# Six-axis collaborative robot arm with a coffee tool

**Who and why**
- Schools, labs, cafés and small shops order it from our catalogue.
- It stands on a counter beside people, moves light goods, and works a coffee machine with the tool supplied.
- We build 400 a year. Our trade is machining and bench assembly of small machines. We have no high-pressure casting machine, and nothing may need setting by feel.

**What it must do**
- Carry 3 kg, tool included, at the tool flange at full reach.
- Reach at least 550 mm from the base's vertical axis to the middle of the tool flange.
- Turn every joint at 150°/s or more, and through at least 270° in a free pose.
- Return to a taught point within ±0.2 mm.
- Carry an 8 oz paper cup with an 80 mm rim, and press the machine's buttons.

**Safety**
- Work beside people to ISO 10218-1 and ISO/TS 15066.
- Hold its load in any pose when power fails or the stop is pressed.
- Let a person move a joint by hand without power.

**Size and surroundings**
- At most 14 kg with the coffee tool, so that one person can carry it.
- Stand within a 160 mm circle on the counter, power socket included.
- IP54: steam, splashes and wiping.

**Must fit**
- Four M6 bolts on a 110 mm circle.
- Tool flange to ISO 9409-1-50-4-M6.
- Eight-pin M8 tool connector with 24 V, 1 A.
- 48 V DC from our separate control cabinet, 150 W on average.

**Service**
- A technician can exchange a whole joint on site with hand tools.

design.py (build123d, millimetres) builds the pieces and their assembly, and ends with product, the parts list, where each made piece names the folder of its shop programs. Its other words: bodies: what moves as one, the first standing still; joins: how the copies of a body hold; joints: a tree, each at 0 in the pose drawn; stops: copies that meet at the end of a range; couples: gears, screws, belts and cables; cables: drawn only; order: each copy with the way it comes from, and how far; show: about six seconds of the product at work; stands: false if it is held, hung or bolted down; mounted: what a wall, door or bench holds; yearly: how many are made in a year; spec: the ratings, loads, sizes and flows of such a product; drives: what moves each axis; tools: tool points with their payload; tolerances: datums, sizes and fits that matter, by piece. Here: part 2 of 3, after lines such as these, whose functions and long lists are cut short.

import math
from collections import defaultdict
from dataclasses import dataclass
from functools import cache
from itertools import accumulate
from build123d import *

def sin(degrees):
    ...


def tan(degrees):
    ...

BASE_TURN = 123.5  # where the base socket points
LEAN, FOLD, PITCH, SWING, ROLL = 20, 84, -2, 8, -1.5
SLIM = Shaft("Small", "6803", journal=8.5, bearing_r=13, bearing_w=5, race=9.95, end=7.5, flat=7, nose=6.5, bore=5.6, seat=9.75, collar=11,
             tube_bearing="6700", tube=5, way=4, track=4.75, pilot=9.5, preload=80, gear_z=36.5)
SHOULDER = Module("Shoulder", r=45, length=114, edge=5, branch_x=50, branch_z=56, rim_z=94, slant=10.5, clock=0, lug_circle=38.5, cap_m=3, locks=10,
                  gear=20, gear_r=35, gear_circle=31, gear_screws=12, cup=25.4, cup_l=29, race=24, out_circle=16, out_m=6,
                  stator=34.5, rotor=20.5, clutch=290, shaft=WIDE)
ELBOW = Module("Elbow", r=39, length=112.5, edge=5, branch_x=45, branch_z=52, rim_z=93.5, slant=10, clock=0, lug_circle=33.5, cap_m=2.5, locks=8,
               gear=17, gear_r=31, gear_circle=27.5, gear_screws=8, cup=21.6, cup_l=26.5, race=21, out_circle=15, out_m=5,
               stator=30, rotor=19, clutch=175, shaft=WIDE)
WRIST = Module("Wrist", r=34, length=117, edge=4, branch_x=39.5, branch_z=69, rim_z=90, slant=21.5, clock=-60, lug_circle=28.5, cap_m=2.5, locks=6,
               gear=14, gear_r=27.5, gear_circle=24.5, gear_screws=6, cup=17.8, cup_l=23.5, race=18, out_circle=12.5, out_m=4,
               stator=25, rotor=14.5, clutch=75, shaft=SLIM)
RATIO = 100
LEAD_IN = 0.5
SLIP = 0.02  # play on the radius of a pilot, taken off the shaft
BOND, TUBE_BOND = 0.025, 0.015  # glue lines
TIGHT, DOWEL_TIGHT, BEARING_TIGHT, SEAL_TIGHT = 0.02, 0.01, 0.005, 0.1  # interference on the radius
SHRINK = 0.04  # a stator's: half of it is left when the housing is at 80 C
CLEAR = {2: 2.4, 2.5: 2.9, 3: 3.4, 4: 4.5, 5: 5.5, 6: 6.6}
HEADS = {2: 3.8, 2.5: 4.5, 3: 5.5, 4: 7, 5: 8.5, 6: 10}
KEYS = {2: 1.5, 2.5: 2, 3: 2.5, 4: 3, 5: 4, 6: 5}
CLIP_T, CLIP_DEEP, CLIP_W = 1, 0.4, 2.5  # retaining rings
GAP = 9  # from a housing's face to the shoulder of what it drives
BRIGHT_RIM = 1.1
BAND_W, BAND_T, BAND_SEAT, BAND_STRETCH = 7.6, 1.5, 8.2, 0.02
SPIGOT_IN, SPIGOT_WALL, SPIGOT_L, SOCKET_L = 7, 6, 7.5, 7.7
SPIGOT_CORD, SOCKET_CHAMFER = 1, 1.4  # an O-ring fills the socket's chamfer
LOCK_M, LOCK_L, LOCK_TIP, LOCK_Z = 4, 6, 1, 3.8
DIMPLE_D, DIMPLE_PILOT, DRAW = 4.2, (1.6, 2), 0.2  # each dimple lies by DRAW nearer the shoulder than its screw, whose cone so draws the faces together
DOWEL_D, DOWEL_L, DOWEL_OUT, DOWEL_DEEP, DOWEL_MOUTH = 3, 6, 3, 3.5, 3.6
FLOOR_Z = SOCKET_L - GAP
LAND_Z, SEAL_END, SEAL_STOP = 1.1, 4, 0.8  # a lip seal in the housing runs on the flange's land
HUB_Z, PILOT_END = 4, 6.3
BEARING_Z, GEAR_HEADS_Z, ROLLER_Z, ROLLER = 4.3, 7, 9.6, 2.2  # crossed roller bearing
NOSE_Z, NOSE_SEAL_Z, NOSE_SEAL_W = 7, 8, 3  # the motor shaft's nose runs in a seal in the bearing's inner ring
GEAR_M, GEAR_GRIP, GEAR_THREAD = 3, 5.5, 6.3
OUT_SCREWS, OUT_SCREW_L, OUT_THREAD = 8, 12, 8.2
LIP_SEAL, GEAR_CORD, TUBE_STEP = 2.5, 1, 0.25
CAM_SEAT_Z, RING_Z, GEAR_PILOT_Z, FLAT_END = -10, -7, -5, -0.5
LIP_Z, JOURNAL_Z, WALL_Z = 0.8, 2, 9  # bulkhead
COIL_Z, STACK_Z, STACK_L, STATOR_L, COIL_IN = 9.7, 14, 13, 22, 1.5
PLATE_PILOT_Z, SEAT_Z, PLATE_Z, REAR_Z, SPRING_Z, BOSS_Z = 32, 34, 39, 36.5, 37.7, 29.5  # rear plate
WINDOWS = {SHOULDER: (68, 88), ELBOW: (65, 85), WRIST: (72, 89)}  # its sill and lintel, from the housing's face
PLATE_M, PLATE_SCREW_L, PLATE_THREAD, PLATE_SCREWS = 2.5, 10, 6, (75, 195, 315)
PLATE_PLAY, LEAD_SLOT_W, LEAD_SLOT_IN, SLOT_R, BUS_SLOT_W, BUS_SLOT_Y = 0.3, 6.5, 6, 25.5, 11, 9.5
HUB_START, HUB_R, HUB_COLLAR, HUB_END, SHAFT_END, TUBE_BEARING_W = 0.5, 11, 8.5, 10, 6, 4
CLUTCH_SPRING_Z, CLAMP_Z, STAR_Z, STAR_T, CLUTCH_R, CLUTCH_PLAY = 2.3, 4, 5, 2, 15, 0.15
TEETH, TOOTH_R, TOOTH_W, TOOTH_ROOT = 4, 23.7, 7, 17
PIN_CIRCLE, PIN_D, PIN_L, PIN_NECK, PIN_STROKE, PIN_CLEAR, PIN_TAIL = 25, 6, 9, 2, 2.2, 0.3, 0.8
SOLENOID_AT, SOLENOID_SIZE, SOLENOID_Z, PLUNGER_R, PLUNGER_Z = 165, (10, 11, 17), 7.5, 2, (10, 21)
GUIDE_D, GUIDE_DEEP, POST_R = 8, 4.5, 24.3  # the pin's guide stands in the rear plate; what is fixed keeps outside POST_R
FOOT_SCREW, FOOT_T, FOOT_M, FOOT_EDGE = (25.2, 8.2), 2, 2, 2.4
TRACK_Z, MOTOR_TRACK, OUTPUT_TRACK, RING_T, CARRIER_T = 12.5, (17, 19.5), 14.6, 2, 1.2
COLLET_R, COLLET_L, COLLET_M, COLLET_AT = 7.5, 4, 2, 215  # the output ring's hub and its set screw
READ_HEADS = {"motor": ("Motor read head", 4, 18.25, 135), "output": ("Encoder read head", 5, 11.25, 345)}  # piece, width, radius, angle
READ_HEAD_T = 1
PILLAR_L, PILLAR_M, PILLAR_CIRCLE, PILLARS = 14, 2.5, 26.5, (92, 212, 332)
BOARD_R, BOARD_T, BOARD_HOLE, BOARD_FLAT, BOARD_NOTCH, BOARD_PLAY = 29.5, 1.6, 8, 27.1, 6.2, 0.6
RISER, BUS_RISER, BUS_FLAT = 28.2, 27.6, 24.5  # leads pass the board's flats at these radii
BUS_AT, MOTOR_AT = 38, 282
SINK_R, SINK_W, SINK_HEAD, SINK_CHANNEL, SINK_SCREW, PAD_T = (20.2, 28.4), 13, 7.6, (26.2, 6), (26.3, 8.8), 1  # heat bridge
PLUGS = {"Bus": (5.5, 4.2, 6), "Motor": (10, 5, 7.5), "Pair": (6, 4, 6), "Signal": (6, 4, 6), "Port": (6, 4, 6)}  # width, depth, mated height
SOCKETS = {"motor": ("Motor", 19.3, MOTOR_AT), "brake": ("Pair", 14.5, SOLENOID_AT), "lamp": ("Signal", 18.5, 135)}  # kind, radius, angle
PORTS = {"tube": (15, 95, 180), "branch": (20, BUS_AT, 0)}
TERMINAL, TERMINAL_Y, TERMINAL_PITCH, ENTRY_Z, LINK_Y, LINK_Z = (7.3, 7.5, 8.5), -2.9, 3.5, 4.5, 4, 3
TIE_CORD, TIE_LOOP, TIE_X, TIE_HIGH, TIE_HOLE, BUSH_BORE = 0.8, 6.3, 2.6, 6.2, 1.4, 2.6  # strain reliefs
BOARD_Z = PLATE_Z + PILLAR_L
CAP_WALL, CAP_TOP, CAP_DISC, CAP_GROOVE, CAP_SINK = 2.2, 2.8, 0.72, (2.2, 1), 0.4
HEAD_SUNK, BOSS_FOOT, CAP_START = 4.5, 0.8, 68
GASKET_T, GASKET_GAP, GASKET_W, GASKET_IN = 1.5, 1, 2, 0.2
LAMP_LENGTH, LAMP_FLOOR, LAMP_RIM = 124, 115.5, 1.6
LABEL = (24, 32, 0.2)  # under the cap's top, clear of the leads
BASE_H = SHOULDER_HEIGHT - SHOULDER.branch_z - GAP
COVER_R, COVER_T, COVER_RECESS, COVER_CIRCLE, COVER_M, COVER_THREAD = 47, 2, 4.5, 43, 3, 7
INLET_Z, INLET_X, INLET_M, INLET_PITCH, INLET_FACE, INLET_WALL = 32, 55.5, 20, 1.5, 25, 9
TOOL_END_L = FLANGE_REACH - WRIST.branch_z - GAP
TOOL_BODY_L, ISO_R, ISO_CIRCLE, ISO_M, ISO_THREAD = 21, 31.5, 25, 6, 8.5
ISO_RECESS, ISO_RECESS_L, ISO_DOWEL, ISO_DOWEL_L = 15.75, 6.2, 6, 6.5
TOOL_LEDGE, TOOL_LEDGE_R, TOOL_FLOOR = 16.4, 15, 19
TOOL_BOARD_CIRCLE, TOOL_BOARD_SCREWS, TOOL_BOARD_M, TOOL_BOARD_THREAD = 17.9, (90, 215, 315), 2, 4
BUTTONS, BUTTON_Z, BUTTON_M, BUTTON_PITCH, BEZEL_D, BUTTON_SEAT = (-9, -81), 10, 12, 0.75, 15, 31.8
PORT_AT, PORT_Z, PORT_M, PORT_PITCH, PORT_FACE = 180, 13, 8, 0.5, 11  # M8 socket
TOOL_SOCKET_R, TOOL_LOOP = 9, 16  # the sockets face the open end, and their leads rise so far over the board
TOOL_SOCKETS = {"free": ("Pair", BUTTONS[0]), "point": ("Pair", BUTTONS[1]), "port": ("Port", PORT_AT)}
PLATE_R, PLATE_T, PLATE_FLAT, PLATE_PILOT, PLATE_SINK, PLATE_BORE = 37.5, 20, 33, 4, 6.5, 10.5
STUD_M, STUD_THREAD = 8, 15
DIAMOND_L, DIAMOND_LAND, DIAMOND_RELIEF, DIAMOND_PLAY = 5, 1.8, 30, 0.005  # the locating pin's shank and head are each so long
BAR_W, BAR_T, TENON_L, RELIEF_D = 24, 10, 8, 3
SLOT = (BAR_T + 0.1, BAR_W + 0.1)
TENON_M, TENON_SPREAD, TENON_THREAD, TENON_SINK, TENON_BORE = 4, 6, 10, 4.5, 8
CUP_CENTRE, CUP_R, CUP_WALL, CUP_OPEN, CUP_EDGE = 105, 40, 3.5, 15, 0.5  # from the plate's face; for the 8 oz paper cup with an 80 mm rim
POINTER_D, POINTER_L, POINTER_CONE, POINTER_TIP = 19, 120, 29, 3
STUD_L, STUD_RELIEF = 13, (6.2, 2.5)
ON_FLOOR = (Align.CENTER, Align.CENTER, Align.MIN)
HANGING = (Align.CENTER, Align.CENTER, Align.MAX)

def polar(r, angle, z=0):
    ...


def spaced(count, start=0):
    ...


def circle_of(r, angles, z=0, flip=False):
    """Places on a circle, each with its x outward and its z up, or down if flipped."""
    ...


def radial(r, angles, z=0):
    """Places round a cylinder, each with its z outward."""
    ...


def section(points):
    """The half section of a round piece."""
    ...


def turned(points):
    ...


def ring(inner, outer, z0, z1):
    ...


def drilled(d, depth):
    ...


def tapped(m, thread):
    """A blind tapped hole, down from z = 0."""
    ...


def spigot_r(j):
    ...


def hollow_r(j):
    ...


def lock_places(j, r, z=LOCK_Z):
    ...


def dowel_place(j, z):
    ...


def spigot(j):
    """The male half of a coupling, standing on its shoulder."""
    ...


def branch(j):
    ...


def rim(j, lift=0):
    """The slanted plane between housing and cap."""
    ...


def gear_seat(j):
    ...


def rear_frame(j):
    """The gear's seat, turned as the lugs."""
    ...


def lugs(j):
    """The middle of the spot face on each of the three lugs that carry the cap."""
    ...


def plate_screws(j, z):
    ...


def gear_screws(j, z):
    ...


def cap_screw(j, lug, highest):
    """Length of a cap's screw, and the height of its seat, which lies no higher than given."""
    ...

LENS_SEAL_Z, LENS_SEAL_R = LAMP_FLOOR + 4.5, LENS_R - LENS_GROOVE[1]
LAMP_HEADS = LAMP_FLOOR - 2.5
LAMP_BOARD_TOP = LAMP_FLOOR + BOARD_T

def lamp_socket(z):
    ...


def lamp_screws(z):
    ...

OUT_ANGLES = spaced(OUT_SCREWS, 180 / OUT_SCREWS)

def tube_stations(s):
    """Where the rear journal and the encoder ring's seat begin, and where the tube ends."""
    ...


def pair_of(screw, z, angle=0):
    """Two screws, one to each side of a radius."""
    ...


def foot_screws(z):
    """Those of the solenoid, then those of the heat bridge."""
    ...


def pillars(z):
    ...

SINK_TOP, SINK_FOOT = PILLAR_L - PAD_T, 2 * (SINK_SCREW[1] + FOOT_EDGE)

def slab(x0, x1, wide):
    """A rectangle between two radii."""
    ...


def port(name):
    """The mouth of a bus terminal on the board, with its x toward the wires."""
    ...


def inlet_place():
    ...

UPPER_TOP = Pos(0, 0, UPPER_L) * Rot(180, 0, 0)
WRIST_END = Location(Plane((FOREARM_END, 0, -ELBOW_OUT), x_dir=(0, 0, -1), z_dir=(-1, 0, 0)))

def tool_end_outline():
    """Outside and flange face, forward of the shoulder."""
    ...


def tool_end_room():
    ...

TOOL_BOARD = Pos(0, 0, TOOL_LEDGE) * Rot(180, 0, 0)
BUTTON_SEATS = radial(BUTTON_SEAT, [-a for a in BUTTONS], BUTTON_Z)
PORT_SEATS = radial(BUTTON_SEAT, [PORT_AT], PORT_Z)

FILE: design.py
@cache
def make_tool_end():
    with BuildPart() as part:
        revolve(section(tool_end_outline()))
        with Locations(Rot(180, 0, 0)):
            add(spigot(WRIST))
        revolve(section(tool_end_room()), mode=Mode.SUBTRACT)
        with Locations(circle_of(ISO_CIRCLE, spaced(4, 45), TOOL_END_L)):
            add(tapped(ISO_M, ISO_THREAD), mode=Mode.SUBTRACT)
        with Locations((-ISO_CIRCLE, 0, TOOL_END_L)):
            add(drilled(ISO_DOWEL, ISO_DOWEL_L), mode=Mode.SUBTRACT)
        with Locations([TOOL_BOARD * p for p in circle_of(TOOL_BOARD_CIRCLE, TOOL_BOARD_SCREWS)]):
            add(tapped(TOOL_BOARD_M, TOOL_BOARD_THREAD), mode=Mode.SUBTRACT)
        for seats, m, face in ((BUTTON_SEATS, BUTTON_M, BEZEL_D + 1), (PORT_SEATS, PORT_M, PORT_FACE + 1)):
            with Locations(seats):
                Cylinder(face / 2, 5, align=ON_FLOOR, mode=Mode.SUBTRACT)
                Cylinder(m / 2, 14, align=HANGING, mode=Mode.SUBTRACT)
    return part.part


STUDS = radial(PLATE_FLAT, (0, -90), PLATE_T / 2)


def slot_outline():
    """The pocket for the cup ring's bar, with a relief at each corner."""
    with BuildSketch() as sketch:
        Rectangle(*SLOT)
        with GridLocations(SLOT[0], SLOT[1] - RELIEF_D, 2, 2):
            Circle(RELIEF_D / 2)
    return sketch.sketch


@cache
def make_tool_plate():
    with BuildPart() as part:
        Cylinder(PLATE_R, PLATE_T, align=ON_FLOOR)
        revolve(section([(0, 0), (ISO_RECESS - SLIP, 0), (ISO_RECESS - SLIP, -PLATE_PILOT, LEAD_IN), (0, -PLATE_PILOT)]))
        with Locations(STUDS):
            Box(PLATE_T, 2 * PLATE_R, 10, align=ON_FLOOR, mode=Mode.SUBTRACT)
            add(tapped(STUD_M, STUD_THREAD), mode=Mode.SUBTRACT)
        extrude(Pos(0, 0, PLATE_T) * slot_outline(), -TENON_L, mode=Mode.SUBTRACT)
        with Locations(circle_of(ISO_CIRCLE, spaced(4, 45), PLATE_T)):
            CounterBoreHole(CLEAR[ISO_M] / 2, PLATE_BORE / 2, PLATE_SINK)
        with Locations(circle_of(TENON_SPREAD, (90, 270), -PLATE_PILOT, flip=True)):
            CounterBoreHole(CLEAR[TENON_M] / 2, TENON_BORE / 2, TENON_SINK)
        with Locations(Pos(-ISO_CIRCLE, 0, 0) * Rot(180, 0, 0)):
            add(drilled(ISO_DOWEL - 2 * DOWEL_TIGHT, ISO_DOWEL_L - 1), mode=Mode.SUBTRACT)
    return part.part


def cup_ring_outline():
    """Bar and open ring; y runs from the plate's face toward the cup."""
    with BuildSketch() as sketch:
        with Locations((0, -TENON_L)):
            Rectangle(BAR_W, TENON_L + CUP_CENTRE - CUP_R + 3, align=(Align.CENTER, Align.MIN))
        with Locations((0, CUP_CENTRE)):
            Circle(CUP_R)
        fillet(sketch.vertices().filter_by(lambda v: abs(abs(v.X) - BAR_W / 2) < 0.01 and v.Y > 0), 4.5)
        with Locations((0, CUP_CENTRE)):
            Circle(CUP_R - CUP_WALL, mode=Mode.SUBTRACT)
        with Locations((0, CUP_CENTRE + CUP_OPEN)):
            Rectangle(2 * CUP_R, CUP_R, align=(Align.CENTER, Align.MIN), mode=Mode.SUBTRACT)
    return sketch.sketch


@cache
def make_cup_ring():
    with BuildPart() as part:
        extrude(cup_ring_outline(), BAR_T / 2, both=True)
        chamfer(part.faces().filter_by(Plane.XY).edges(), CUP_EDGE)
        with Locations([Pos(x, -TENON_L, 0) * Rot(90, 0, 0) for x in (-TENON_SPREAD, TENON_SPREAD)]):
            add(tapped(TENON_M, TENON_THREAD), mode=Mode.SUBTRACT)
    return part.part


def pointer_outline():
    neck, relief = STUD_RELIEF
    return [(0, -STUD_L), (STUD_M / 2, -STUD_L, 0.9), (STUD_M / 2, -relief), (neck / 2, -relief), (neck / 2, 0), (POINTER_D / 2, 0, 0.3),
            (POINTER_D / 2, POINTER_L - POINTER_CONE), (POINTER_TIP, POINTER_L), (0, POINTER_L)]


@cache
def make_pointer():
    """Presses the buttons of the coffee machine with its round nose."""
    with BuildPart() as part:
        revolve(section(pointer_outline()))
        fillet(part.edges().sort_by(Axis.Z)[-1], POINTER_TIP)
    return part.part


# ================================================================ bought parts
@cache
def cap_head_screw(m, length):
    """ISO 4762."""
    with BuildPart() as part:
        revolve(section([(0, -length), (m / 2, -length, 0.12 * m), (m / 2, 0), (HEADS[m] / 2, 0), (HEADS[m] / 2, m, 0.1 * m), (0, m)]))
        with BuildSketch(Plane.XY.offset(m)):
            RegularPolygon(KEYS[m] / 2, 6, major_radius=False)
        extrude(amount=-0.55 * m, mode=Mode.SUBTRACT)
    return part.part


@cache
def set_screw(m, length, tip):
    """ISO 4026, or with a small tip ISO 4027."""
    with BuildPart() as part:
        revolve(section([(0, -length), (tip / 2, -length), (m / 2, (m - tip) / 2 - length), (m / 2, 0, 0.08 * m), (0, 0)]))
        with BuildSketch():
            RegularPolygon(m / 4, 6, major_radius=False)
        extrude(amount=-0.4 * length, mode=Mode.SUBTRACT)
    return part.part


@cache
def retaining_ring(r):
    """For a shaft of that radius; its loaded face is at z = 0."""
    with BuildPart() as part:
        revolve(section([(r - CLIP_DEEP, 0), (r + CLIP_W, 0), (r + CLIP_W, -CLIP_T), (r - CLIP_DEEP, -CLIP_T)]), revolution_arc=345)
    return part.part


@cache
def pan_screw(m, length, head, high):
    with BuildPart() as part:
        revolve(section([(0, -length), (m / 2, -length, 0.12 * m), (m / 2, 0), (head / 2, 0), (head / 2, high, high / 2), (0, high)]))
        with BuildSketch(Plane.XY.offset(high)):
            RegularPolygon(m / 3, 6, major_radius=False)
        extrude(amount=-high / 2, mode=Mode.SUBTRACT)
    return part.part


@cache
def dowel(d, length):
    return turned([(0, 0), (d / 2, 0, 0.1 * d), (d / 2, length, 0.1 * d), (0, length)])


@cache
def diamond_pin():
    """Its head bears in the ISO 9409-1 pin hole on two lands only: they lie square to the flange's radius, and leave the centring to the pilot."""
    r = ISO_DOWEL / 2
    with BuildPart() as part:
        revolve(section([(0, -DIAMOND_L), (r - DIAMOND_PLAY, -DIAMOND_L, 0.6), (r - DIAMOND_PLAY, 0), (r, 0), (r, DIAMOND_L, 0.6), (0, DIAMOND_L)]))
        with BuildSketch():
            Circle(ISO_DOWEL)
            Polygon(*((x * (DIAMOND_LAND / 2 + (r - abs(y)) * tan(DIAMOND_RELIEF)), y) for x, y in ((1, -r), (1, 0), (1, r), (-1, r), (-1, 0), (-1, -r))), align=None, mode=Mode.SUBTRACT)
        extrude(amount=-DIAMOND_L, mode=Mode.SUBTRACT)
    return part.part


@cache
def o_ring(bore, cord):
    with BuildPart() as part:
        Torus((bore + cord) / 2, cord / 2)
    return part.part


@cache
def pillar():
    with BuildPart() as part:
        with BuildSketch():
            RegularPolygon(2, 6, major_radius=False, rotation=30)
        extrude(amount=PILLAR_L)
        Cylinder(PILLAR_M / 2, 4.5, align=HANGING)
        with Locations((0, 0, PILLAR_L)):
            Hole(PILLAR_M / 2, 6.5)
    return part.part


@cache
def inner_ring(s):
    w = s.bearing_w
    return turned([(s.journal, 0), (s.race, 0), (s.race, w / 2 - 1), (s.race + 1, w / 2), (s.race, w / 2 + 1), (s.race, w), (s.journal, w)])


@cache
def outer_ring(s):
    w, r = s.bearing_w, s.race + 0.05
    return turned([(r, 0.3), (s.bearing_r - 2, 0.3), (s.bearing_r - 2, 0), (s.bearing_r, 0, 0.3), (s.bearing_r, w, 0.3), (s.bearing_r - 2, w), (s.bearing_r - 2, w - 0.3), (r, w - 0.3),
                   (r, w / 2 + 1), (r + 1, w / 2), (r, w / 2 - 1)])


@cache
def tube_bearing_ring(s, outer):
    w, split_r, edge = TUBE_BEARING_W, s.tube + 0.6, s.end if outer else s.tube
    r = split_r + 0.05 * outer
    race = [(r, w / 2 + 0.7), (r + 0.7, w / 2), (r, w / 2 - 0.7)]
    if outer:
        return turned([(r, 0.3), (edge - 0.8, 0.3), (edge - 0.8, 0), (edge, 0, 0.2), (edge, w, 0.2), (edge - 0.8, w), (edge - 0.8, w - 0.3), (r, w - 0.3), *race])
    return turned([(edge, 0, 0.2), (edge, w, 0.2), (r, w), *race, (r, 0)])


WAVE_T, WAVE_SET = 0.5, 0.15


@cache
def wave_spring(inner, outer, height, waves):
    """Its crests reach into what they press by their set."""
    half, low, high = inner * sin(180 / waves), -WAVE_SET, height + WAVE_SET - WAVE_T
    under = [(-outer, low), (-0.85 * half, low), (-0.15 * half, high), (0.15 * half, high), (0.85 * half, low), (outer, low)]
    with BuildPart() as wave:
        with BuildSketch(Plane.YZ):
            Polygon(*under, *((y, z + WAVE_T) for y, z in reversed(under)), align=None)
        extrude(amount=outer + 1)
        revolve(Rot(0, 0, -180 / waves) * section([(inner, -1), (outer, -1), (outer, height + 1), (inner, height + 1)]), revolution_arc=360 / waves, mode=Mode.INTERSECT)
    with BuildPart() as part:
        with PolarLocations(0, waves):
            add(wave.part)
    return part.part


def bearing_spring(s):
    """Holds the shaft forward against the thrust of the cam."""
    return wave_spring(s.bearing_r - 2, s.bearing_r - 0.2, SPRING_Z - REAR_Z, 5)


def clutch_spring():
    """Pressed in by 1 mm, so that wear and the hub's press fit hardly change its force."""
    return wave_spring(HUB_R + 0.3, CLUTCH_R - 0.7, CLAMP_Z - CLUTCH_SPRING_Z, 4)


def race_end(j):
    return j.shaft.gear_z - j.cup_l


@cache
def roller_outer_ring(j):
    r, seal, boss, end = j.race + 0.05, j.race + LIP_SEAL, j.gear_circle - 3, j.shaft.gear_z + RING_Z
    with BuildPart() as part:
        revolve(section([(seal, BEARING_Z), (boss, BEARING_Z), (boss, GEAR_HEADS_Z), (j.gear_r - 0.1, GEAR_HEADS_Z), (j.gear_r - 0.1, end), (j.cup + 2, end), (j.cup + 2, race_end(j) + 0.5),
                         (r, race_end(j) + 0.5), (r, ROLLER_Z + ROLLER), (r + ROLLER, ROLLER_Z), (r, ROLLER_Z - ROLLER), (r, BEARING_Z + LIP_SEAL), (seal, BEARING_Z + LIP_SEAL)]))
        with PolarLocations(j.gear_circle, j.gear_screws):
            Hole(CLEAR[GEAR_M] / 2, end)
    return part.part


@cache
def roller_inner_ring(j):
    s, stop = j.shaft, NOSE_SEAL_Z + NOSE_SEAL_W
    with BuildPart() as part:
        revolve(section([(s.pilot, HUB_Z, 0.3), (j.race, HUB_Z, 0.3), (j.race, ROLLER_Z - ROLLER), (j.race + ROLLER, ROLLER_Z), (j.race, ROLLER_Z + ROLLER), (j.race, race_end(j)),
                         (s.nose + 0.8, race_end(j)), (s.nose + 0.8, stop), (s.pilot, stop)]))
        with Locations(circle_of(j.out_circle, OUT_ANGLES, HUB_Z, flip=True)):
            Cylinder(j.out_m / 2, OUT_THREAD, align=HANGING, mode=Mode.SUBTRACT)
    return part.part


@cache
def lip_seal(shaft, size=LIP_SEAL):
    """As wide as it is deep; its lip points to +z."""
    outer = shaft + size + SEAL_TIGHT
    return turned([(outer, 0), (outer, size), (shaft + 1.7, size), (shaft + 1.7, 0.8), (shaft + 0.9, 0.8), (shaft + 0.6, 2), (shaft - 0.1, 1.8), (shaft + 0.4, 0)])


def gear_seal_r(j):
    return round(j.cup + 2.3)


def gear_seal_bore(j):
    return 2 * gear_seal_r(j) - GEAR_CORD


@cache
def rigid_ring(j):
    groove = gear_seal_r(j)
    with BuildPart() as part:
        revolve(section([(j.cup + 0.5, RING_Z), (j.gear_r - SLIP, RING_Z), (j.gear_r - SLIP, 0, 0.3), (groove + 0.7, 0), (groove + 0.7, -0.8), (groove - 0.7, -0.8), (groove - 0.7, 0), (j.cup + 0.5, 0)]))
        with PolarLocations(j.gear_circle, j.gear_screws):
            Hole(CLEAR[GEAR_M] / 2, -RING_Z)
    return part.part


@cache
def flexible_cup(j):
    """The full-length cup of the high-torque series."""
    bore, boss, floor = j.shaft.nose + 0.8, 0.63 * j.cup, 1.5 - j.cup_l
    return turned([(bore, -j.cup_l), (boss, -j.cup_l), (boss, floor), (j.cup, floor, 0.4), (j.cup, RING_Z), (j.cup + 0.45, RING_Z + 0.5), (j.cup + 0.45, 0),
                   (j.cup - 0.4, 0), (j.cup - 0.4, floor + 0.5, 0.2), (boss, floor + 0.5), (boss, floor + 1.5), (bore, floor + 1.5)])


@cache
def wave_generator(j):
    """The cam with its thin ball bearing; it slides onto the shaft's flats."""
    s, r, top = j.shaft, j.cup - 0.45, FLAT_END
    with BuildPart() as part:
        revolve(section([(0, RING_Z), (r - 3.5, RING_Z), (r - 3.5, RING_Z + 1.5), (r - 1, RING_Z + 1.5), (r - 1, RING_Z), (r, RING_Z), (r, top), (r - 1, top), (r - 1, top - 1.5),
                         (r - 3.5, top - 1.5), (r - 3.5, top), (s.journal + 1.5, top), (s.journal + 1.5, LIP_Z), (0, LIP_Z)]))
        with BuildSketch(Plane.XY.offset(RING_Z)):
            Circle(s.end + BEARING_TIGHT)
            Rectangle(4 * s.end, 2 * (s.flat + BEARING_TIGHT), mode=Mode.INTERSECT)
        extrude(amount=top - RING_Z, mode=Mode.SUBTRACT)
        with Locations((0, 0, top - 0.2)):
            Cylinder(s.end + BEARING_TIGHT, WALL_Z, align=ON_FLOOR, mode=Mode.SUBTRACT)
    return part.part


@cache
def stator(j):
    """Laminations between two potted coil ends."""
    bore, coil, end, top = j.rotor + 0.5, j.stator - COIL_IN, STACK_Z + STACK_L, COIL_Z + STATOR_L
    return turned([(bore + 1, COIL_Z, 0.8), (coil, COIL_Z, 0.8), (coil, STACK_Z), (j.stator + SHRINK, STACK_Z), (j.stator + SHRINK, end), (coil, end), (coil, top, 0.8),
                   (bore + 1, top, 0.8), (bore + 1, end), (bore, end), (bore, STACK_Z), (bore + 1, STACK_Z)])


@cache
def rotor(j):
    """A steel ring with sixteen magnets."""
    with BuildPart() as part:
        add(ring(j.shaft.seat + BOND, j.rotor, STACK_Z - 0.5, STACK_Z + STACK_L + 0.5))
        with Locations(circle_of(j.rotor, spaced(16), STACK_Z + STACK_L / 2)):
            Box(3, 0.8, STACK_L + 2, mode=Mode.SUBTRACT)
    return part.part


LINER_T, LINER_TIGHT = 0.25, 0.045


@cache
def tube_liner(s):
    """Keeps the twisting wires off the metal."""
    inner, outer, end = s.way - LINER_T, s.way + LINER_TIGHT, tube_stations(s)[-1]
    return turned([(inner, FLOOR_Z - 0.5), (s.way + 1.5, FLOOR_Z - 0.5), (s.way + 1.5, FLOOR_Z), (outer, FLOOR_Z), (outer, end), (inner, end)])


@cache
def relief_bush():
    """Opens at its slit, and grips the wires in the mouth of the last tube, so that their twist stops short of the tool board's plug."""
    bore, neck, collar, face = BUSH_BORE / 2, SLIM.way - LINER_T + SEAL_TIGHT, SLIM.way + 1.5, FLOOR_Z - 0.5
    with BuildPart() as part:
        revolve(section([(bore, face - 1.5, LEAD_IN), (collar, face - 1.5), (collar, face), (neck, face), (neck, face + 5, LEAD_IN), (bore, face + 5, LEAD_IN)]), revolution_arc=355)
    return part.part


@cache
def lacing():
    """Ties the bus wires to the board, in front of their terminal."""
    low, high = -BOARD_T - TIE_CORD / 2, TIE_HIGH
    with BuildPart() as part:
        with BuildLine() as path:
            FilletPolyline(*((0, y, z) for y, z in ((-TIE_LOOP, low), (TIE_LOOP, low), (TIE_LOOP, high), (-TIE_LOOP, high))), radius=TIE_HOLE / 2, close=True)
        with BuildSketch(Plane(path.wire() @ 0, z_dir=path.wire() % 0)):
            Circle(TIE_CORD / 2)
        sweep(path=path.wire())
    return part.part


SOLENOID_TOP = SOLENOID_Z + SOLENOID_SIZE[2]


def pin_outline(play=0, stroke=0):
    """Bolt, neck, plunger and tail; with play and stroke, the room that they move in."""
    bolt, neck, plunger, top = PIN_D / 2 + play, PIN_NECK / 2 + play, PLUNGER_R + play, STAR_Z - PIN_CLEAR
    foot, head, (low, high), tail = top - PIN_L - stroke, top + 1.2 * stroke, PLUNGER_Z, SOLENOID_TOP + PIN_TAIL
    return [(0, foot), (bolt, foot), (bolt, head), (neck, head), (neck, low), (plunger, low), (plunger, high + stroke), (neck + 0.5, high + stroke), (neck + 0.5, tail), (0, tail)]


@cache
def solenoid():
    """A frame solenoid on a steel foot, whose guide stands in the rear plate and bears the pin right under the teeth; the return spring is inside."""
    deep, wide, high = SOLENOID_SIZE
    with BuildPart() as part:
        extrude(slab(FOOT_SCREW[0] - 3, FOOT_SCREW[0] + 3, 2 * (FOOT_SCREW[1] + FOOT_EDGE)), FOOT_T)
        extrude(slab(POST_R, PIN_CIRCLE + deep / 2, wide), SOLENOID_Z)
        with Locations((PIN_CIRCLE, 0, SOLENOID_Z)):
            Box(deep, wide, high, align=ON_FLOOR)
        with Locations((PIN_CIRCLE, 0)):
            add(turned([(0, -GUIDE_DEEP), (GUIDE_D / 2 - SLIP, -GUIDE_DEEP, 0.3), (GUIDE_D / 2 - SLIP, STAR_Z - 0.4), (0, STAR_Z - 0.4)]))
            add(turned(pin_outline(0.03, PIN_STROKE)), mode=Mode.SUBTRACT)
        with Locations(pair_of(FOOT_SCREW, FOOT_T)):
            Hole(CLEAR[FOOT_M] / 2, FOOT_T)
    return part.part


@cache
def brake_pin():
    """Drawn pushed down, as while the arm has power: the teeth pass its neck. With the cap off, a finger on its tail does the same."""
    return turned(pin_outline())


@cache
def motor_encoder_ring():
    (inner, outer), bore, floor = MOTOR_TRACK, HUB_R + BOND, HUB_COLLAR + CARRIER_T
    return turned([(bore, HUB_COLLAR), (outer, HUB_COLLAR), (outer, TRACK_Z), (inner, TRACK_Z), (inner, floor), (bore, floor)])


def collet_screw(r):
    return radial(r, [0], TRACK_Z + COLLET_L / 2)[0]


@cache
def output_encoder_ring(s):
    """Two tracks of fine poles, on a hub with a set screw, which is locked at only 0.05 N m to spare the tube."""
    bore, top = s.track + BEARING_TIGHT, TRACK_Z + COLLET_L
    with BuildPart() as part:
        revolve(section([(bore, TRACK_Z - RING_T), (OUTPUT_TRACK, TRACK_Z - RING_T), (OUTPUT_TRACK, TRACK_Z), (COLLET_R, TRACK_Z), (COLLET_R, top), (bore, top)]))
        with Locations(collet_screw(COLLET_R)):
            Hole(COLLET_M / 2, COLLET_R - 1)
    return part.part


def read_head(name):
    wide = READ_HEADS[name][1]
    return block((wide, wide, READ_HEAD_T))


@cache
def thermal_pad():
    with BuildPart() as part:
        extrude(slab(SINK_R[0], SINK_CHANNEL[0], SINK_W), PAD_T + 0.2)
    return part.part


def poles(z=ENTRY_Z):
    """Where the two power wires enter a terminal, from its mouth."""
    return [Pos(0, TERMINAL_Y + side * TERMINAL_PITCH / 2, z) for side in (-1, 1)]


@cache
def terminal():
    deep, wide, high = TERMINAL
    with BuildPart() as part:
        with Locations((-deep / 2, TERMINAL_Y)):
            Box(deep, wide, high, align=ON_FLOOR)
        with Locations([pole * Rot(0, 90, 0) for pole in poles()]):
            Hole(1.2, 2)
        with Locations([Pos(-deep / 2, 0) * pole for pole in poles(high)]):
            Hole(1.4, 1)
    return part.part


@cache
def block(size):
    with BuildPart() as part:
        Box(*size, align=ON_FLOOR)
    return part.part


def plug_outline(kind):
    """One corner is cut off as the key. The tool port's is of the other hand, so that its lead and the 48 V lead cannot be swapped."""
    wide, deep, _ = PLUGS[kind]
    with BuildSketch() as sketch:
        Rectangle(deep - 1.2, wide - 1.2)
        chamfer(sketch.vertices().group_by(Axis.X)[-1].sort_by(Axis.Y)[0 if kind == "Port" else -1], 1)
    return sketch.sketch


@cache
def socket(kind):
    wide, deep, high = PLUGS[kind]
    with BuildPart() as part:
        Box(deep, wide, high - 2.5, align=ON_FLOOR)
        extrude(Pos(0, 0, 1) * plug_outline(kind), high, mode=Mode.SUBTRACT)
    return part.part


@cache
def plug(kind):
    wide, deep, high = PLUGS[kind]
    with BuildPart() as part:
        extrude(Pos(0, 0, 1) * plug_outline(kind), high - 1)
        with Locations((0, 0, high)):
            Box(deep, wide, 2, align=HANGING)
    return part.part


BUTTON_L = BUTTON_SEAT - hollow_r(WRIST) - 0.3


@cache
def teach_button():
    return turned([(0, -BUTTON_L), (BUTTON_M / 2, -BUTTON_L), (BUTTON_M / 2, 0), (BEZEL_D / 2, 0), (BEZEL_D / 2, 2, 0.8), (5, 2), (5, 1), (4.4, 1), (4.4, 2.4, 0.4), (0, 2.4)])


def panel_socket(m, face, inside, high, pins):
    with BuildPart() as part:
        revolve(section([(0, -inside), (m / 2, -inside), (m / 2, 0), (face / 2, 0), (face / 2, 2, 0.4), (m / 2, 2), (m / 2, high, 0.4), (m / 2 - 1, high), (m / 2 - 1, high - 2), (0, high - 2)]))
        with Locations(circle_of(m / 4, spaced(pins), high - 2)):
            Hole(m / 20, 2)
    return part.part


@cache
def tool_port():
    return panel_socket(PORT_M, PORT_FACE, BUTTON_L, 6, 8)


@cache
def base_socket():
    return panel_socket(INLET_M, INLET_FACE - 1, INLET_WALL + 3, 16, 6)


# ================================================================ where the joints stand
def hung(flange_at, j):
    """A housing whose branch sits in that flange."""
    return flange_at * Pos(0, 0, -GAP) * branch(j).inverse()


BASE = Rot(0, 0, BASE_TURN)
J1 = Pos(0, 0, BASE_H + GAP)
F1 = J1 * BASE
F2 = J1 * branch(SHOULDER) * Pos(0, 0, GAP)
J2 = F2 * Rot(0, 0, LEAN)
UPPER = J2 * branch(SHOULDER)
J3 = UPPER * UPPER_TOP * branch(ELBOW).inverse()
F3 = J3 * Rot(0, 0, 180 + FOLD)
FORE = F3 * Pos(0, 0, -GAP)
J4 = FORE * WRIST_END * branch(WRIST).inverse()
F4 = J4 * Rot(0, 0, 180 + FOLD + LEAN + PITCH)
J5 = hung(F4, WRIST)
F5 = J5 * Rot(0, 0, SWING - 90)
J6 = hung(F5, WRIST)
F6 = J6 * Rot(0, 0, ROLL)
TOOL_END = F6 * Pos(0, 0, -GAP) * Rot(180, 0, 0)
TOOL = TOOL_END * Pos(0, 0, TOOL_END_L)


# ================================================================ copies, and the order in which they go together
places, bodies, joins = defaultdict(list), {name: [] for name in ("base", "shoulder", "upper arm", "forearm", "wrist 1", "wrist 2", "tool")}, []
joints, couples, drives, stops, cables, closing, wired = [], [], [], [], [], [], {}
UP, DOWN = (0, 0, 1), (0, 0, -1)


def numbers(vector):
    return [round(v, 4) for v in vector]


def point(at, *p):
    return (at * Pos(*p)).position


def way(at, direction):
    return numbers(point(at, *direction) - at.position)


def put(piece, at, body):
    places[piece].append(at)
    name = f"{piece}-{len(places[piece])}"
    bodies.setdefault(body, []).append(name)
    return name


def step(names, at, direction, travel):
    return {"put": [names] if isinstance(names, str) else list(names), "from": way(at, direction), "travel": travel}


def group(name, first, *steps):
    return {"group": name, "steps": [{"put": [first] if isinstance(first, str) else first}, *steps]}


def stretched(name):
    return {"put": [name], "in_place": "opened"}  # a closed rubber ring is stretched over its seat


def screws(m, length, seats, body, sunk=5, kind="Screw"):
    """Socket cap screws on these seats, all driven from one side. Every screw in metal is set with medium thread locker, save the sealing screws."""
    return step([put(f"{kind} M{m}x{length}", seat, body) for seat in seats], seats[0], UP, length + sunk)


def spigot_seal(j, at, body):
    """The O-ring at the root of a spigot, which the socket's chamfer squeezes."""
    return stretched(put(f"{j.name} spigot seal", at * Pos(0, 0, 0.4 * SPIGOT_CORD), body))


def coupling_dowel(j, at, body, host):
    name = put("Coupling dowel", at * dowel_place(j, SOCKET_L - DOWEL_OUT), body)
    joins.append([name, host, "press"])
    return step(name, at, DOWN, 15)


def locked(j, at, body, host, start):
    """The radial screws of a coupling, and the band over them. At 0.8 N m each cone draws the faces together with some 800 N."""
    tip = spigot_r(j) - SLIP - (DIMPLE_D - LOCK_TIP) / 2 + DRAW
    seats = [at * seat for seat in lock_places(j, tip + LOCK_L)]
    steps = [step(put("Coupling screw", seat, body), seat, UP, LOCK_L + 4) for seat in seats]
    name = put(f"{j.name} band", at * Pos(0, 0, start), body)
    joins.append([name, host, "press"])  # the band grips by its own stretch, and waits on the next barrel while the screws go in
    return [*steps, stretched(name)]


def connector(kind, at, body, board):
    """A socket on its board, and the keyed plug in it."""
    female, male = put(f"{kind} socket", at, body), put(f"{kind} plug", at, body)
    joins.extend([[female, board, "solder"], [male, female, "press"]])  # the plug holds by its contacts and its friction lock
    return female, male


def board_top(j, at):
    return at * rear_frame(j) * Pos(0, 0, BOARD_Z + BOARD_T)


def board_place(j, at, socket_name):
    _, r, angle = SOCKETS[socket_name]
    return board_top(j, at) * circle_of(r, [angle])[0]


def hinge(name, on, moves, at, z=ROLLER_Z, **more):
    joints.append({"name": name, "type": "hinge", "on": on, "moves": moves, "at": numbers(point(at, 0, 0, z)), "axis": way(at, UP), **more})

def motor_group(axis, j, at, case):
    """Stator, rotor and rear plate go into the housing from behind."""
    s, fast, seat, rear = j.shaft, f"{axis} rotor", at * gear_seat(j), at * rear_frame(j)
    journals = [seat * Pos(0, 0, z) for z in (JOURNAL_Z, REAR_Z - s.bearing_w)]
    shell, coil = put(f"{j.name} housing", at, case), put(f"{j.name} stator", seat, case)
    shaft, magnets = put(f"{s.name} motor shaft", seat, fast), put(f"{j.name} rotor", seat, fast)
    front, back = ([put(f"Bearing {s.bearing} inner ring", journal, fast), put(f"Bearing {s.bearing} outer ring", journal, case)] for journal in journals)
    joins.append([coil, shell, "press"])  # shrunk into the housing at 150 C
    joins.extend([[magnets, shaft, "glue"], [front[0], shaft, "press"], [back[0], shaft, "press"]])
    steps = [
        step(coil, at, UP, 60),
        group(fast, shaft, step(magnets, at, UP, 40), step(front, at, DOWN, 50), step(back, at, UP, 25)),
        step(f"@{fast}", at, UP, 100),
        step(put(f"{s.name} wave spring", seat * Pos(0, 0, REAR_Z), case), at, UP, 40),
        step(put(f"{j.name} rear plate", rear, case), at, UP, 50),
        screws(PLATE_M, PLATE_SCREW_L, [rear * place for place in plate_screws(j, PLATE_Z)], case),
    ]
    return shell, coil, shaft, magnets, steps


def brake_group(axis, j, at, case, output, shaft):
    """The clutch needs no setting: on its greased faces, each spring lets the toothed ring slip at 0.9 N m on J1 and J2, 0.55 on J3 and 0.23 on the wrist."""
    s, fast, top = j.shaft, f"{axis} rotor", at * rear_frame(j) * Pos(0, 0, PLATE_Z)
    aside, cooled = top * Rot(0, 0, SOLENOID_AT), top * Rot(0, 0, MOTOR_AT)
    hub, star = put(f"{s.name} brake hub", top, fast), put("Brake ring", aside * Rot(0, 0, 180 / TEETH) * Pos(0, 0, STAR_Z), f"{axis} brake ring")
    clamp, track = put("Clamp ring", top * Pos(0, 0, CLAMP_Z), fast), put("Motor encoder ring", top, fast)
    spring, clip = (put(piece, top * Pos(0, 0, CLUTCH_SPRING_Z), fast) for piece in (f"{j.name} clutch spring", "Clutch retaining ring"))
    bearing = [put(f"Bearing {s.tube_bearing} {half} ring", top * Pos(0, 0, SHAFT_END), body) for half, body in (("inner", output), ("outer", fast))]
    coil, pin = put("Brake solenoid", aside, case), put("Brake pin", aside * Pos(PIN_CIRCLE, 0, 0), f"{axis} brake pin")
    sink, pad = put("Heat bridge", cooled, case), put("Thermal pad", cooled * Pos(0, 0, SINK_TOP), case)
    joins.extend([[hub, shaft, "press"], [track, hub, "glue"], [bearing[1], hub, "press"], [clip, hub, "snap"], [pad, sink, "glue"]])
    hinge(f"{axis} clutch", fast, f"{axis} brake ring", top, STAR_Z + STAR_T / 2, holds_by=[star, clamp])
    # current holds the pin down, as drawn, and the unit's own spring lifts its bolt between two teeth
    joints.append({"name": f"{axis} brake", "type": "slide", "on": case, "moves": f"{axis} brake pin", "at": numbers(point(aside, PIN_CIRCLE, 0, PLUNGER_Z[0])),
                   "axis": way(at, UP), "range": [0, PIN_STROKE], "holds_by": [pin, coil]})
    stops.extend({"joint": f"{axis} brake", "at": end, "between": [pin, coil]} for end in (0, PIN_STROKE))
    return [
        group(f"{axis} hub", hub, *(step(name, at, DOWN, 10) for name in (star, clamp, spring, clip))),
        step(f"@{axis} hub", at, UP, 40),
        step(bearing, at, UP, 30),
        step(track, at, UP, 30),
        step([coil, pin], at, UP, 40),
        step(sink, at, UP, 40),
        screws(FOOT_M, 6, [top * seat for seat in foot_screws(FOOT_T)], case),
        step(pad, at, UP, 20),
    ]


def gear_group(axis, j, at, flange_at, case, output, shaft, ratio):
    """Cam, gear and output flange go in from the front, and come out again once the set screw of the output encoder's ring is loosened."""
    s, fast, seat = j.shaft, f"{axis} rotor", at * gear_seat(j)
    outer, rigid = put(f"{j.name} roller bearing outer ring", at, case), put(f"{j.name} rigid ring", seat, case)
    inner, cup = put(f"{j.name} roller bearing inner ring", flange_at, output), put(f"{j.name} flexible cup", flange_at * gear_seat(j), output)
    cam, clip = put(f"{j.name} wave generator", seat, fast), put(f"{s.name} cam retaining ring", seat * Pos(0, 0, RING_Z), fast)
    seal, nose_seal = put(f"{j.name} lip seal", at * Pos(0, 0, BEARING_Z), case), put(f"{s.name} shaft seal", flange_at * Pos(0, 0, NOSE_SEAL_Z), output)
    wiper = put(f"{j.name} flange seal", at * Pos(0, 0, SEAL_END) * Rot(180, 0, 0), case)
    plate, tube, liner = (put(piece, flange_at, output) for piece in (f"{j.name} flange", f"{s.name} cable tube", f"{s.name} tube liner"))
    collet = at * rear_frame(j) * Pos(0, 0, PLATE_Z) * Rot(0, 0, COLLET_AT)
    track, grub = put(f"{s.name} output encoder ring", collet, output), collet * collet_screw(s.track + COLLET_M)
    joins.extend([[clip, shaft, "snap"], [seal, outer, "press"], [nose_seal, inner, "press"], [tube, plate, "glue"], [liner, tube, "press"], [liner, plate, "press"]])
    couples.append({"follows": fast, "drive": axis, "ratio": ratio, "between": [cam, cup], "unit": True})
    return plate, wiper, [
        step(cam, at, DOWN, 45),
        step(clip, at, DOWN, 40),
        group(f"{axis} gear", [outer, rigid, inner, cup], step(seal, at, DOWN, 5), step(nose_seal, at, DOWN, 10), step(put(f"{j.name} gear seal", seat * Pos(0, 0, -0.4), case), at, UP, 5)),
        step(f"@{axis} gear", at, DOWN, 45),
        screws(GEAR_M, round(s.gear_z + GEAR_GRIP - GEAR_HEADS_Z), [at * place for place in gear_screws(j, GEAR_HEADS_Z)], case),
        step(wiper, at, DOWN, 8),
        group(f"{axis} output", plate, step(tube, at, UP, 12), step(liner, at, DOWN, 105), coupling_dowel(j, flange_at * Pos(0, 0, -GAP), output, plate)),
        step(f"@{axis} output", at, DOWN, 100),
        screws(j.out_m, OUT_SCREW_L, [flange_at * place for place in circle_of(j.out_circle, OUT_ANGLES, FLOOR_Z, flip=True)], output),
        step(track, at, UP, 30),
        step(put("Encoder set screw", grub, output), grub, UP, 6),
    ]


def board_group(axis, j, at, case, lamp):
    """The board goes on with the joint's own leads; its two bus ports are wired as the arm goes together."""
    rear, top = at * rear_frame(j), board_top(j, at)
    board = put("Drive board", rear * Pos(0, 0, BOARD_Z), case)
    heads = [put(piece, rear * circle_of(r, [angle], BOARD_Z, flip=True)[0], case) for piece, _, r, angle in READ_HEADS.values()]
    terminals = [put("Power terminal", top * port(name), case) for name in PORTS]
    joins.extend([part, board, "solder"] for part in heads + terminals)
    females, males = map(list, zip(*(connector(SOCKETS[name][0], board_place(j, at, name), case, board) for name in SOCKETS if lamp or name != "lamp")))
    for name in PORTS:
        mouth, (_, deep, long) = top * port(name), PLUGS["Bus"]
        female, male = connector("Bus", mouth * Pos(-long, LINK_Y, deep / 2) * Rot(0, 90, 0), case, board)
        tie = put("Lacing", mouth * Pos(TIE_X, 0), case)
        females.append(female)
        joins.append([tie, board, "tie"])
        wired[axis, name] = [{"put": [male], "path": [way(mouth, (3, 0, 0)), way(at, (0, 0, 12))]}, {"put": [tie], "in_place": "tied"}]
    return [
        step([put("Standoff", rear * seat, case) for seat in pillars(PLATE_Z)], at, UP, 40),
        group(f"{axis} board", board, step(heads, at, DOWN, 5), step(terminals + females, at, UP, 5)),
        step(f"@{axis} board", at, UP, 25),
        screws(PILLAR_M, 6, [rear * seat for seat in pillars(BOARD_Z + BOARD_T)], case),
        step(males, at, UP, 10),
    ]


def close(j, at, case, shell, lamp):
    """Gasket and cap go on last. The lamp's long lead is fed through the cap's window, and plugged while the lamp board is still in the hand."""
    seal = put(f"{j.name} gasket", at * Location(rim(j, -GASKET_GAP)), case)
    lid = put("Lamp cap" if lamp else f"{j.name} cap", at, case)
    joins.append([seal, shell, "glue"])
    closing.append(step(seal, at, UP, 30))
    if j is WRIST:
        closing.append(step(lid, at, UP, 35))
    else:  # whoever opens the cap reads that the arm must be held before its brake is freed
        label = put("Hold label", at * Pos(0, 0, j.length - CAP_TOP - LABEL[2]), case)
        joins.append([label, lid, "glue"])
        closing.extend([group(f"labelled {lid}", lid, step(label, at, DOWN, 45)), step(f"@labelled {lid}", at, UP, 35)])
    for lug in lugs(j):
        length, seat = cap_screw(j, lug, LAMP_HEADS if lamp else j.length - HEAD_SUNK)
        closing.append(screws(j.cap_m, length, [at * Pos(lug.X, lug.Y, seat)], case, sunk=20, kind="Sealing screw"))
    if lamp:
        board, switch = put("Lamp board", at * Pos(0, 0, LAMP_FLOOR), case), put("Pause switch", at * Pos(0, 0, LAMP_BOARD_TOP), case)
        female, male = connector("Signal", at * lamp_socket(LAMP_FLOOR), case, board)
        key, lens = put("Cap key", at, case), put("Light ring", at, case)
        cord = put("Light ring seal", at * Pos(0, 0, LENS_SEAL_Z), case)
        joins.extend([[switch, board, "solder"], [cord, lens, "press"], [cord, lid, "press"]])  # the O-ring is squeezed between groove and detent
        closing.extend([
            group("lamp", board, step(switch, at, UP, 5), step(female, at, DOWN, 5), step(male, at, DOWN, 8)),
            step("@lamp", at, UP, 16),
            step([put("Lamp board screw", at * seat, case) for seat in lamp_screws(LAMP_BOARD_TOP)], at, UP, 14),
            step(key, at, UP, 10),
            group("light ring", lens, stretched(cord)),
            step("@light ring", at, UP, 10),
        ])


# at the joint, after the gear: rated and peak torque in N m, speed in degrees a second. The gears bear 52, 31 and 10 N m for good, peaks of 107, 70 and 36, and shocks of 191, 143 and 70.
RATINGS = {SHOULDER: (52, 80, 180), ELBOW: (31, 55, 180), WRIST: (10, 28, 220)}


def build_joint(axis, j, at, flange_at, case, output, limits, housing_moves=False, lamp=False):
    """One whole joint, built aside; gives its group, and the steps that lock its flange to the next piece."""
    hinge(axis, *((output, case) if housing_moves else (case, output)), at, range=limits)
    hinge(f"{axis} rotor", case, f"{axis} rotor", at)
    shell, coil, shaft, magnets, motor = motor_group(axis, j, at, case)
    brake = brake_group(axis, j, at, case, output, shaft)
    plate, wiper, gear = gear_group(axis, j, at, flange_at, case, output, shaft, RATIO if housing_moves else -RATIO)
    joins.append([wiper, shell, "press"])
    board = board_group(axis, j, at, case, lamp)
    close(j, at, case, shell, lamp)
    drives.append({"joint": axis, "by": [coil, magnets], **dict(zip(("rated", "peak", "speed"), RATINGS[j])), "brake": True})
    return group(axis, shell, *motor, *brake, *gear, *board, spigot_seal(j, at * branch(j), case)), locked(j, flange_at * Pos(0, 0, -GAP), output, plate, BRIGHT_RIM)


def build_base():
    shell, cover, inlet = put("Base", BASE, "base"), put("Base cover", BASE * Pos(0, 0, COVER_RECESS - COVER_T), "base"), put("Base socket", BASE * inlet_place(), "base")
    heads = [put("Cover screw", BASE * seat, "base") for seat in circle_of(COVER_CIRCLE, spaced(4), COVER_RECESS - COVER_T, flip=True)]
    seal = put("Base gasket", BASE * Pos(0, 0, COVER_RECESS + GASKET_GAP - GASKET_T), "base")
    joins.append([seal, shell, "glue"])
    return group("base", shell, step(inlet, BASE * inlet_place(), UP, 25), step(seal, BASE, DOWN, 8), step(cover, BASE, DOWN, 8), step(heads, BASE, DOWN, 14),
                 spigot_seal(SHOULDER, BASE * Pos(0, 0, BASE_H), "base"))


def tool_sockets():
    """The inlet in the middle, and one socket toward each fitting."""
    top = TOOL_END * TOOL_BOARD * Pos(0, 0, BOARD_T)
    return [("Signal", top), *((kind, top * circle_of(TOOL_SOCKET_R, [angle])[0]) for kind, angle in TOOL_SOCKETS.values())]


def build_tool_end():
    """The board goes in first. Each fitting's plug and lead then pass through its hole ahead of it, and are plugged from the open end."""
    at = TOOL_END * TOOL_BOARD
    shell, board = put("Tool end", TOOL_END, "tool"), put("Tool board", at, "tool")
    females, males = zip(*(connector(kind, seat, "tool", board) for kind, seat in tool_sockets()))
    fittings = [("Teach button", seat) for seat in BUTTON_SEATS] + [("Tool port", seat) for seat in PORT_SEATS]
    return group(
        "tool end", shell,
        group("tool board", board, step(females, at, UP, 6)),
        step("@tool board", at, UP, 28),
        screws(TOOL_BOARD_M, 5, [at * seat for seat in circle_of(TOOL_BOARD_CIRCLE, TOOL_BOARD_SCREWS, BOARD_T)], "tool"),
        *(step(put(piece, TOOL_END * seat, "tool"), TOOL_END * seat, UP, 15) for piece, seat in fittings),
        step(males, at, UP, 28),
        spigot_seal(WRIST, TOOL_END * Rot(180, 0, 0), "tool"),
    )


def build_tool():
    plate, pin = put("Tool plate", TOOL, "tool"), put("Tool dowel", TOOL * Pos(-ISO_CIRCLE, 0, 0), "tool")
    holder = put("Cup ring", TOOL * Location(Plane((0, 0, PLATE_T), x_dir=(0, 1, 0), z_dir=(1, 0, 0))), "tool")
    joins.append([pin, plate, "press"])
    return [
        group("coffee tool", plate, step(pin, TOOL, DOWN, 8), step(holder, TOOL, UP, 12),
              screws(TENON_M, 20, [TOOL * seat for seat in circle_of(TENON_SPREAD, (90, 270), TENON_SINK - PLATE_PILOT, flip=True)], "tool"),
              step(put("Pointer", TOOL * STUDS[1], "tool"), TOOL * STUDS[1], UP, 14)),
        step("@coffee tool", TOOL, UP, 10),
        screws(ISO_M, 20, [TOOL * seat for seat in circle_of(ISO_CIRCLE, spaced(4, 45), PLATE_T - PLATE_SINK)], "tool"),
    ]


def build_arm():
    """The ranges are the controller's, about the upright arm. Each run of the bus is threaded while its coupling is open, and plugged once that is shut."""
    base = build_base()
    bend = FOLD + LEAN + PITCH - 180
    built, lock = zip(
        build_joint("J1", SHOULDER, J1, F1, "shoulder", "base", [-360, 360], housing_moves=True),
        build_joint("J2", SHOULDER, J2, F2, "upper arm", "shoulder", [-175 - LEAN, 175 - LEAN], housing_moves=True),  # the elbow meets the counter from about 137 degrees on
        build_joint("J3", ELBOW, J3, F3, "upper arm", "forearm", [-175 - FOLD, 175 - FOLD]),  # the wrist meets the shoulder from about 162 degrees on
        build_joint("J4", WRIST, J4, F4, "forearm", "wrist 1", [-175 - bend, 175 - bend]),
        build_joint("J5", WRIST, J5, F5, "wrist 1", "wrist 2", [-360, 360]),
        build_joint("J6", WRIST, J6, F6, "wrist 2", "tool", [-360, 360], lamp=True),
    )
    upper, fore = put("Upper arm", UPPER, "upper arm"), put("Forearm", FORE, "forearm")
    top, wrist, slack, clear = UPPER * UPPER_TOP, FORE * WRIST_END, (BAND_SEAT - BAND_W) / 2, SPIGOT_L + 4
    bush = put("Relief bush", F6, "tool")
    joins.append([bush, f"{SLIM.name} tube liner-3", "press"])
    return [
        base, {"put": ["@base"]},
        built[0], step("@J1", J1, UP, clear), *lock[0], *wired["J1", "tube"],
        built[1], step("@J2", J2, UP, clear), *lock[1], *wired["J1", "branch"], *wired["J2", "tube"],
        group("upper arm", upper, coupling_dowel(SHOULDER, UPPER, "upper arm", upper), coupling_dowel(ELBOW, top, "upper arm", upper)),
        step("@upper arm", UPPER, UP, clear), *locked(SHOULDER, UPPER, "upper arm", upper, slack),
        built[2], step("@J3", top, DOWN, clear), *locked(ELBOW, top, "upper arm", upper, slack), *wired["J2", "branch"], *wired["J3", "branch"],
        group("forearm", fore, coupling_dowel(WRIST, wrist, "forearm", fore), spigot_seal(ELBOW, FORE, "forearm")),
        step("@forearm", FORE, DOWN, clear), *lock[2],
        built[3], step("@J4", wrist, DOWN, clear), *locked(WRIST, wrist, "forearm", fore, slack), *wired["J3", "tube"], *wired["J4", "branch"],
        built[4], step("@J5", J4, DOWN, clear), *lock[3], *wired["J4", "tube"], *wired["J5", "branch"],
        built[5], step("@J6", J5, DOWN, clear), *lock[4], *wired["J5", "tube"], *wired["J6", "branch"], *wired["J6", "tube"], step(bush, J6, DOWN, 10),
        build_tool_end(), step("@tool end", J6, DOWN, clear), *lock[5],
        *closing, *build_tool(),
    ]


# ================================================================ wiring
# The blue cable's small plug passes the tubes first, then the two power wires with their ferrules, one at a time; no plug is ever taken apart.
BUS_WIRES = (2, ("red rubber", "black rubber", "blue rubber"))  # +48 V and 0 V of 1.5 mm2 in PTFE; the blue cable holds the twisted CAN pair and the stop line
TOOL_WIRES = (1.2, BUS_WIRES[1])
MOTOR_WIRES = (1.4, ("yellow rubber", "green rubber", "white rubber"))
PAIR_WIRES = (1, ("red rubber", "black rubber"))
SIGNAL_WIRES = (0.8, ("red rubber", "black rubber", "grey rubber", "white rubber"))
PORT_WIRES = (0.8, tuple(f"{colour} rubber" for colour in ("red", "white", "brown", "green", "yellow", "grey", "blue", "black")))
FAN_L = 15  # over this length a bundle spreads to the poles of a port


def legs_of(corners):
    return [(b - a).normalized() for (_, a), (_, b) in zip(corners, corners[1:])]


def rounded_way(corners, radius):
    """Stations (body, point, heading) along (body, point) corners, each rounded."""
    legs = legs_of(corners)
    stations, end = [(*corners[0], legs[0])], (*corners[-1], legs[-1])
    for (body, corner), come, go in zip(corners[1:], legs, legs[1:]):
        turn = come.get_angle(go)
        if turn < 10:
            stations.append((body, corner, (come + go).normalized()))
            continue
        about, start = Axis((0, 0, 0), come.cross(go)), corner - come * radius * tan(turn / 2)
        inward = about.direction.cross(come) * radius
        for angle in (0, turn / 2, turn):
            spot = start + inward - inward.rotate(about, angle)
            if min((spot - other[1]).length for other in (stations[-1], end)) > radius / 12:
                stations.append((body, spot, come.rotate(about, angle)))
    return [*stations, end]


def harness(wires, corners, first=None, last=None, flat=False):
    """Lays a round or flat bundle with bends of more than three diameters; first and last are the poles that it spreads to at its ends."""
    # the bus wires are drawn taut, but each is cut 15 mm longer, to twist; let out of its terminal, it frees its coupling
    (d, finishes), legs = wires, legs_of(corners)
    count, run = len(finishes), list(accumulate(((b - a).length for (_, a), (_, b) in zip(corners, corners[1:])), initial=0))
    mitres = [(come + go).normalized() for come, go in zip([legs[0], *legs], [*legs, legs[-1]])]
    frames = [Plane(corners[0][1], x_dir=first[1] - first[0] if first else legs[0].cross(legs[1]), z_dir=legs[0])]
    for (_, corner), leg, mitre in zip(corners[1:], legs, mitres):
        frames.append(Plane(corner, x_dir=frames[-1].x_dir - mitre * 2 * frames[-1].x_dir.dot(mitre), z_dir=leg))
    twist = frames[-1].x_dir.get_signed_angle(last[1] - last[0], legs[-1]) if last else 0
    for k, finish in enumerate(finishes):
        own = []
        for (body, corner), frame, mitre, s in zip(corners, frames, mitres, run):
            offset = Vector(1.06 * d * (k - (count - 1) / 2), 0) if flat else polar(0.53 * d / sin(180 / count), 210 - 360 * k / count + twist * s / run[-1])
            for ends, at in ((first, 0), (last, -1)):
                offset += (frames[at].to_local_coords(ends[k]) - offset) * max(0, 1 - abs(s - run[at]) / FAN_L) if ends else Vector()
            aside = frame.from_local_coords(offset) - corner
            own.append((body, corner + aside - frame.z_dir * aside.dot(mitre) / frame.z_dir.dot(mitre)))
        cables.append({"d": d, "finish": finish, "through": [[body, numbers(spot), numbers(along)] for body, spot, along in rounded_way(own, 3.1 * d)]})


def port_poles(j, at, name):
    return [(board_top(j, at) * port(name) * pole).position for pole in (*poles(), Pos(0, LINK_Y, LINK_Z))]


def from_port(j, at, body, name, r):
    """Out of a bus port, along the board to that radius."""
    mouth, angle, _ = PORTS[name]
    return [(body, point(board_top(j, at), *polar(reach, angle, ENTRY_Z))) for reach in (mouth, r)]


def through_tube(j, at, case, output):
    """From the board down the cable tube, in which the wires twist, to the flange."""
    return [*from_port(j, at, case, "tube", 0), (case, point(at, 0, 0, j.shaft.gear_z + PLATE_Z)), (output, point(at, 0, 0, HUB_Z))]


def through_branch(j, at, case):
    """From the board through the window to the middle of the branch."""
    plate = j.shaft.gear_z + PLATE_Z
    if j is WRIST:
        reach, bends = BUS_RISER, [polar(BUS_RISER + 1, BUS_AT + j.clock, plate + 10), (j.r + 8, 0, j.branch_z)]
    else:
        reach, bends = BOARD_R, [(j.r - 7, BUS_SLOT_Y, plate + 0.5), (j.r + 2.5, 4, WINDOWS[j][0] + 5), (j.r + 2.5, 0, j.branch_z)]
    return [*from_port(j, at, case, "branch", reach), *((case, point(at, *p)) for p in bends)]


def loop_to(j, at, body, socket_name, r, high):
    """Up from a plug on the drive board to that height, and over to that radius."""
    kind, start, angle = SOCKETS[socket_name]
    return [(body, point(board_top(j, at), *polar(reach, angle, z))) for reach, z in ((start, PLUGS[kind][2]), (start, high), (r, high))]


def wire_joint(j, at, case):
    """The motor's three leads, which run in the heat bridge's channel, and the solenoid's two."""
    rear, coil, lead = at * rear_frame(j), j.stator - 3.2, PIN_CIRCLE - 3.5
    down = ((RISER, PLATE_Z - 0.5), (coil, SEAT_Z - 0.4), (coil, COIL_Z + STATOR_L))
    harness(MOTOR_WIRES, [*loop_to(j, at, case, "motor", RISER, PLUGS["Motor"][2] + 4.4), *((case, point(rear, *polar(r, MOTOR_AT, z))) for r, z in down)], flat=True)
    high = SOLENOID_TOP + 3.2 - PILLAR_L - BOARD_T
    harness(PAIR_WIRES, [*loop_to(j, at, case, "brake", lead, high), (case, point(rear, *polar(lead, SOLENOID_AT, PLATE_Z + SOLENOID_TOP)))], flat=True)


def wire_lamp():
    """A loop under the tray lets cap and lamp board be lifted well clear."""
    (_, r, angle), top, plug_l = SOCKETS["lamp"], board_top(WRIST, J6), PLUGS["Signal"][2]
    loop = [(r, angle, plug_l), (r, angle, 12), (21, 85, 13), (21, 25, 13), (12, 330, 14), (7, 190, 14.5)]
    ends = [point(J6 * lamp_socket(LAMP_FLOOR), 0, 0, z) for z in (plug_l + 3.8, plug_l)]
    harness(SIGNAL_WIRES, [("wrist 2", p) for p in [point(top, *polar(*corner)) for corner in loop] + ends])


def wire_tool_end():
    """A loop behind the relief bush lets the tool end be plugged while it is held clear of the flange."""
    (_, inlet), *others = tool_sockets()
    plug_l = PLUGS["Signal"][2]
    loop = [(0, 0, TOOL_LOOP - 1), (16, 45, TOOL_LOOP - 1), (18, 95, TOOL_LOOP - 2), (16, 140, plug_l + 5.5), (0, 0, plug_l + 5), (0, 0, plug_l)]
    harness(TOOL_WIRES, through_tube(WRIST, J6, "wrist 2", "tool") + [("tool", point(inlet, *polar(*corner))) for corner in loop], first=port_poles(WRIST, J6, "tube"))
    back = BUTTON_SEAT - BUTTON_L - TOOL_SOCKET_R
    for (kind, seat), z in zip(others, (BUTTON_Z, BUTTON_Z, PORT_Z)):
        level = TOOL_LEDGE - BOARD_T - z
        loop = [(0, plug_l), (0, TOOL_LOOP), (back - 4.5, TOOL_LOOP), (back - 4.5, level), (back, level)]
        harness(PAIR_WIRES if kind == "Pair" else PORT_WIRES, [("tool", point(seat, x, 0, high)) for x, high in loop])
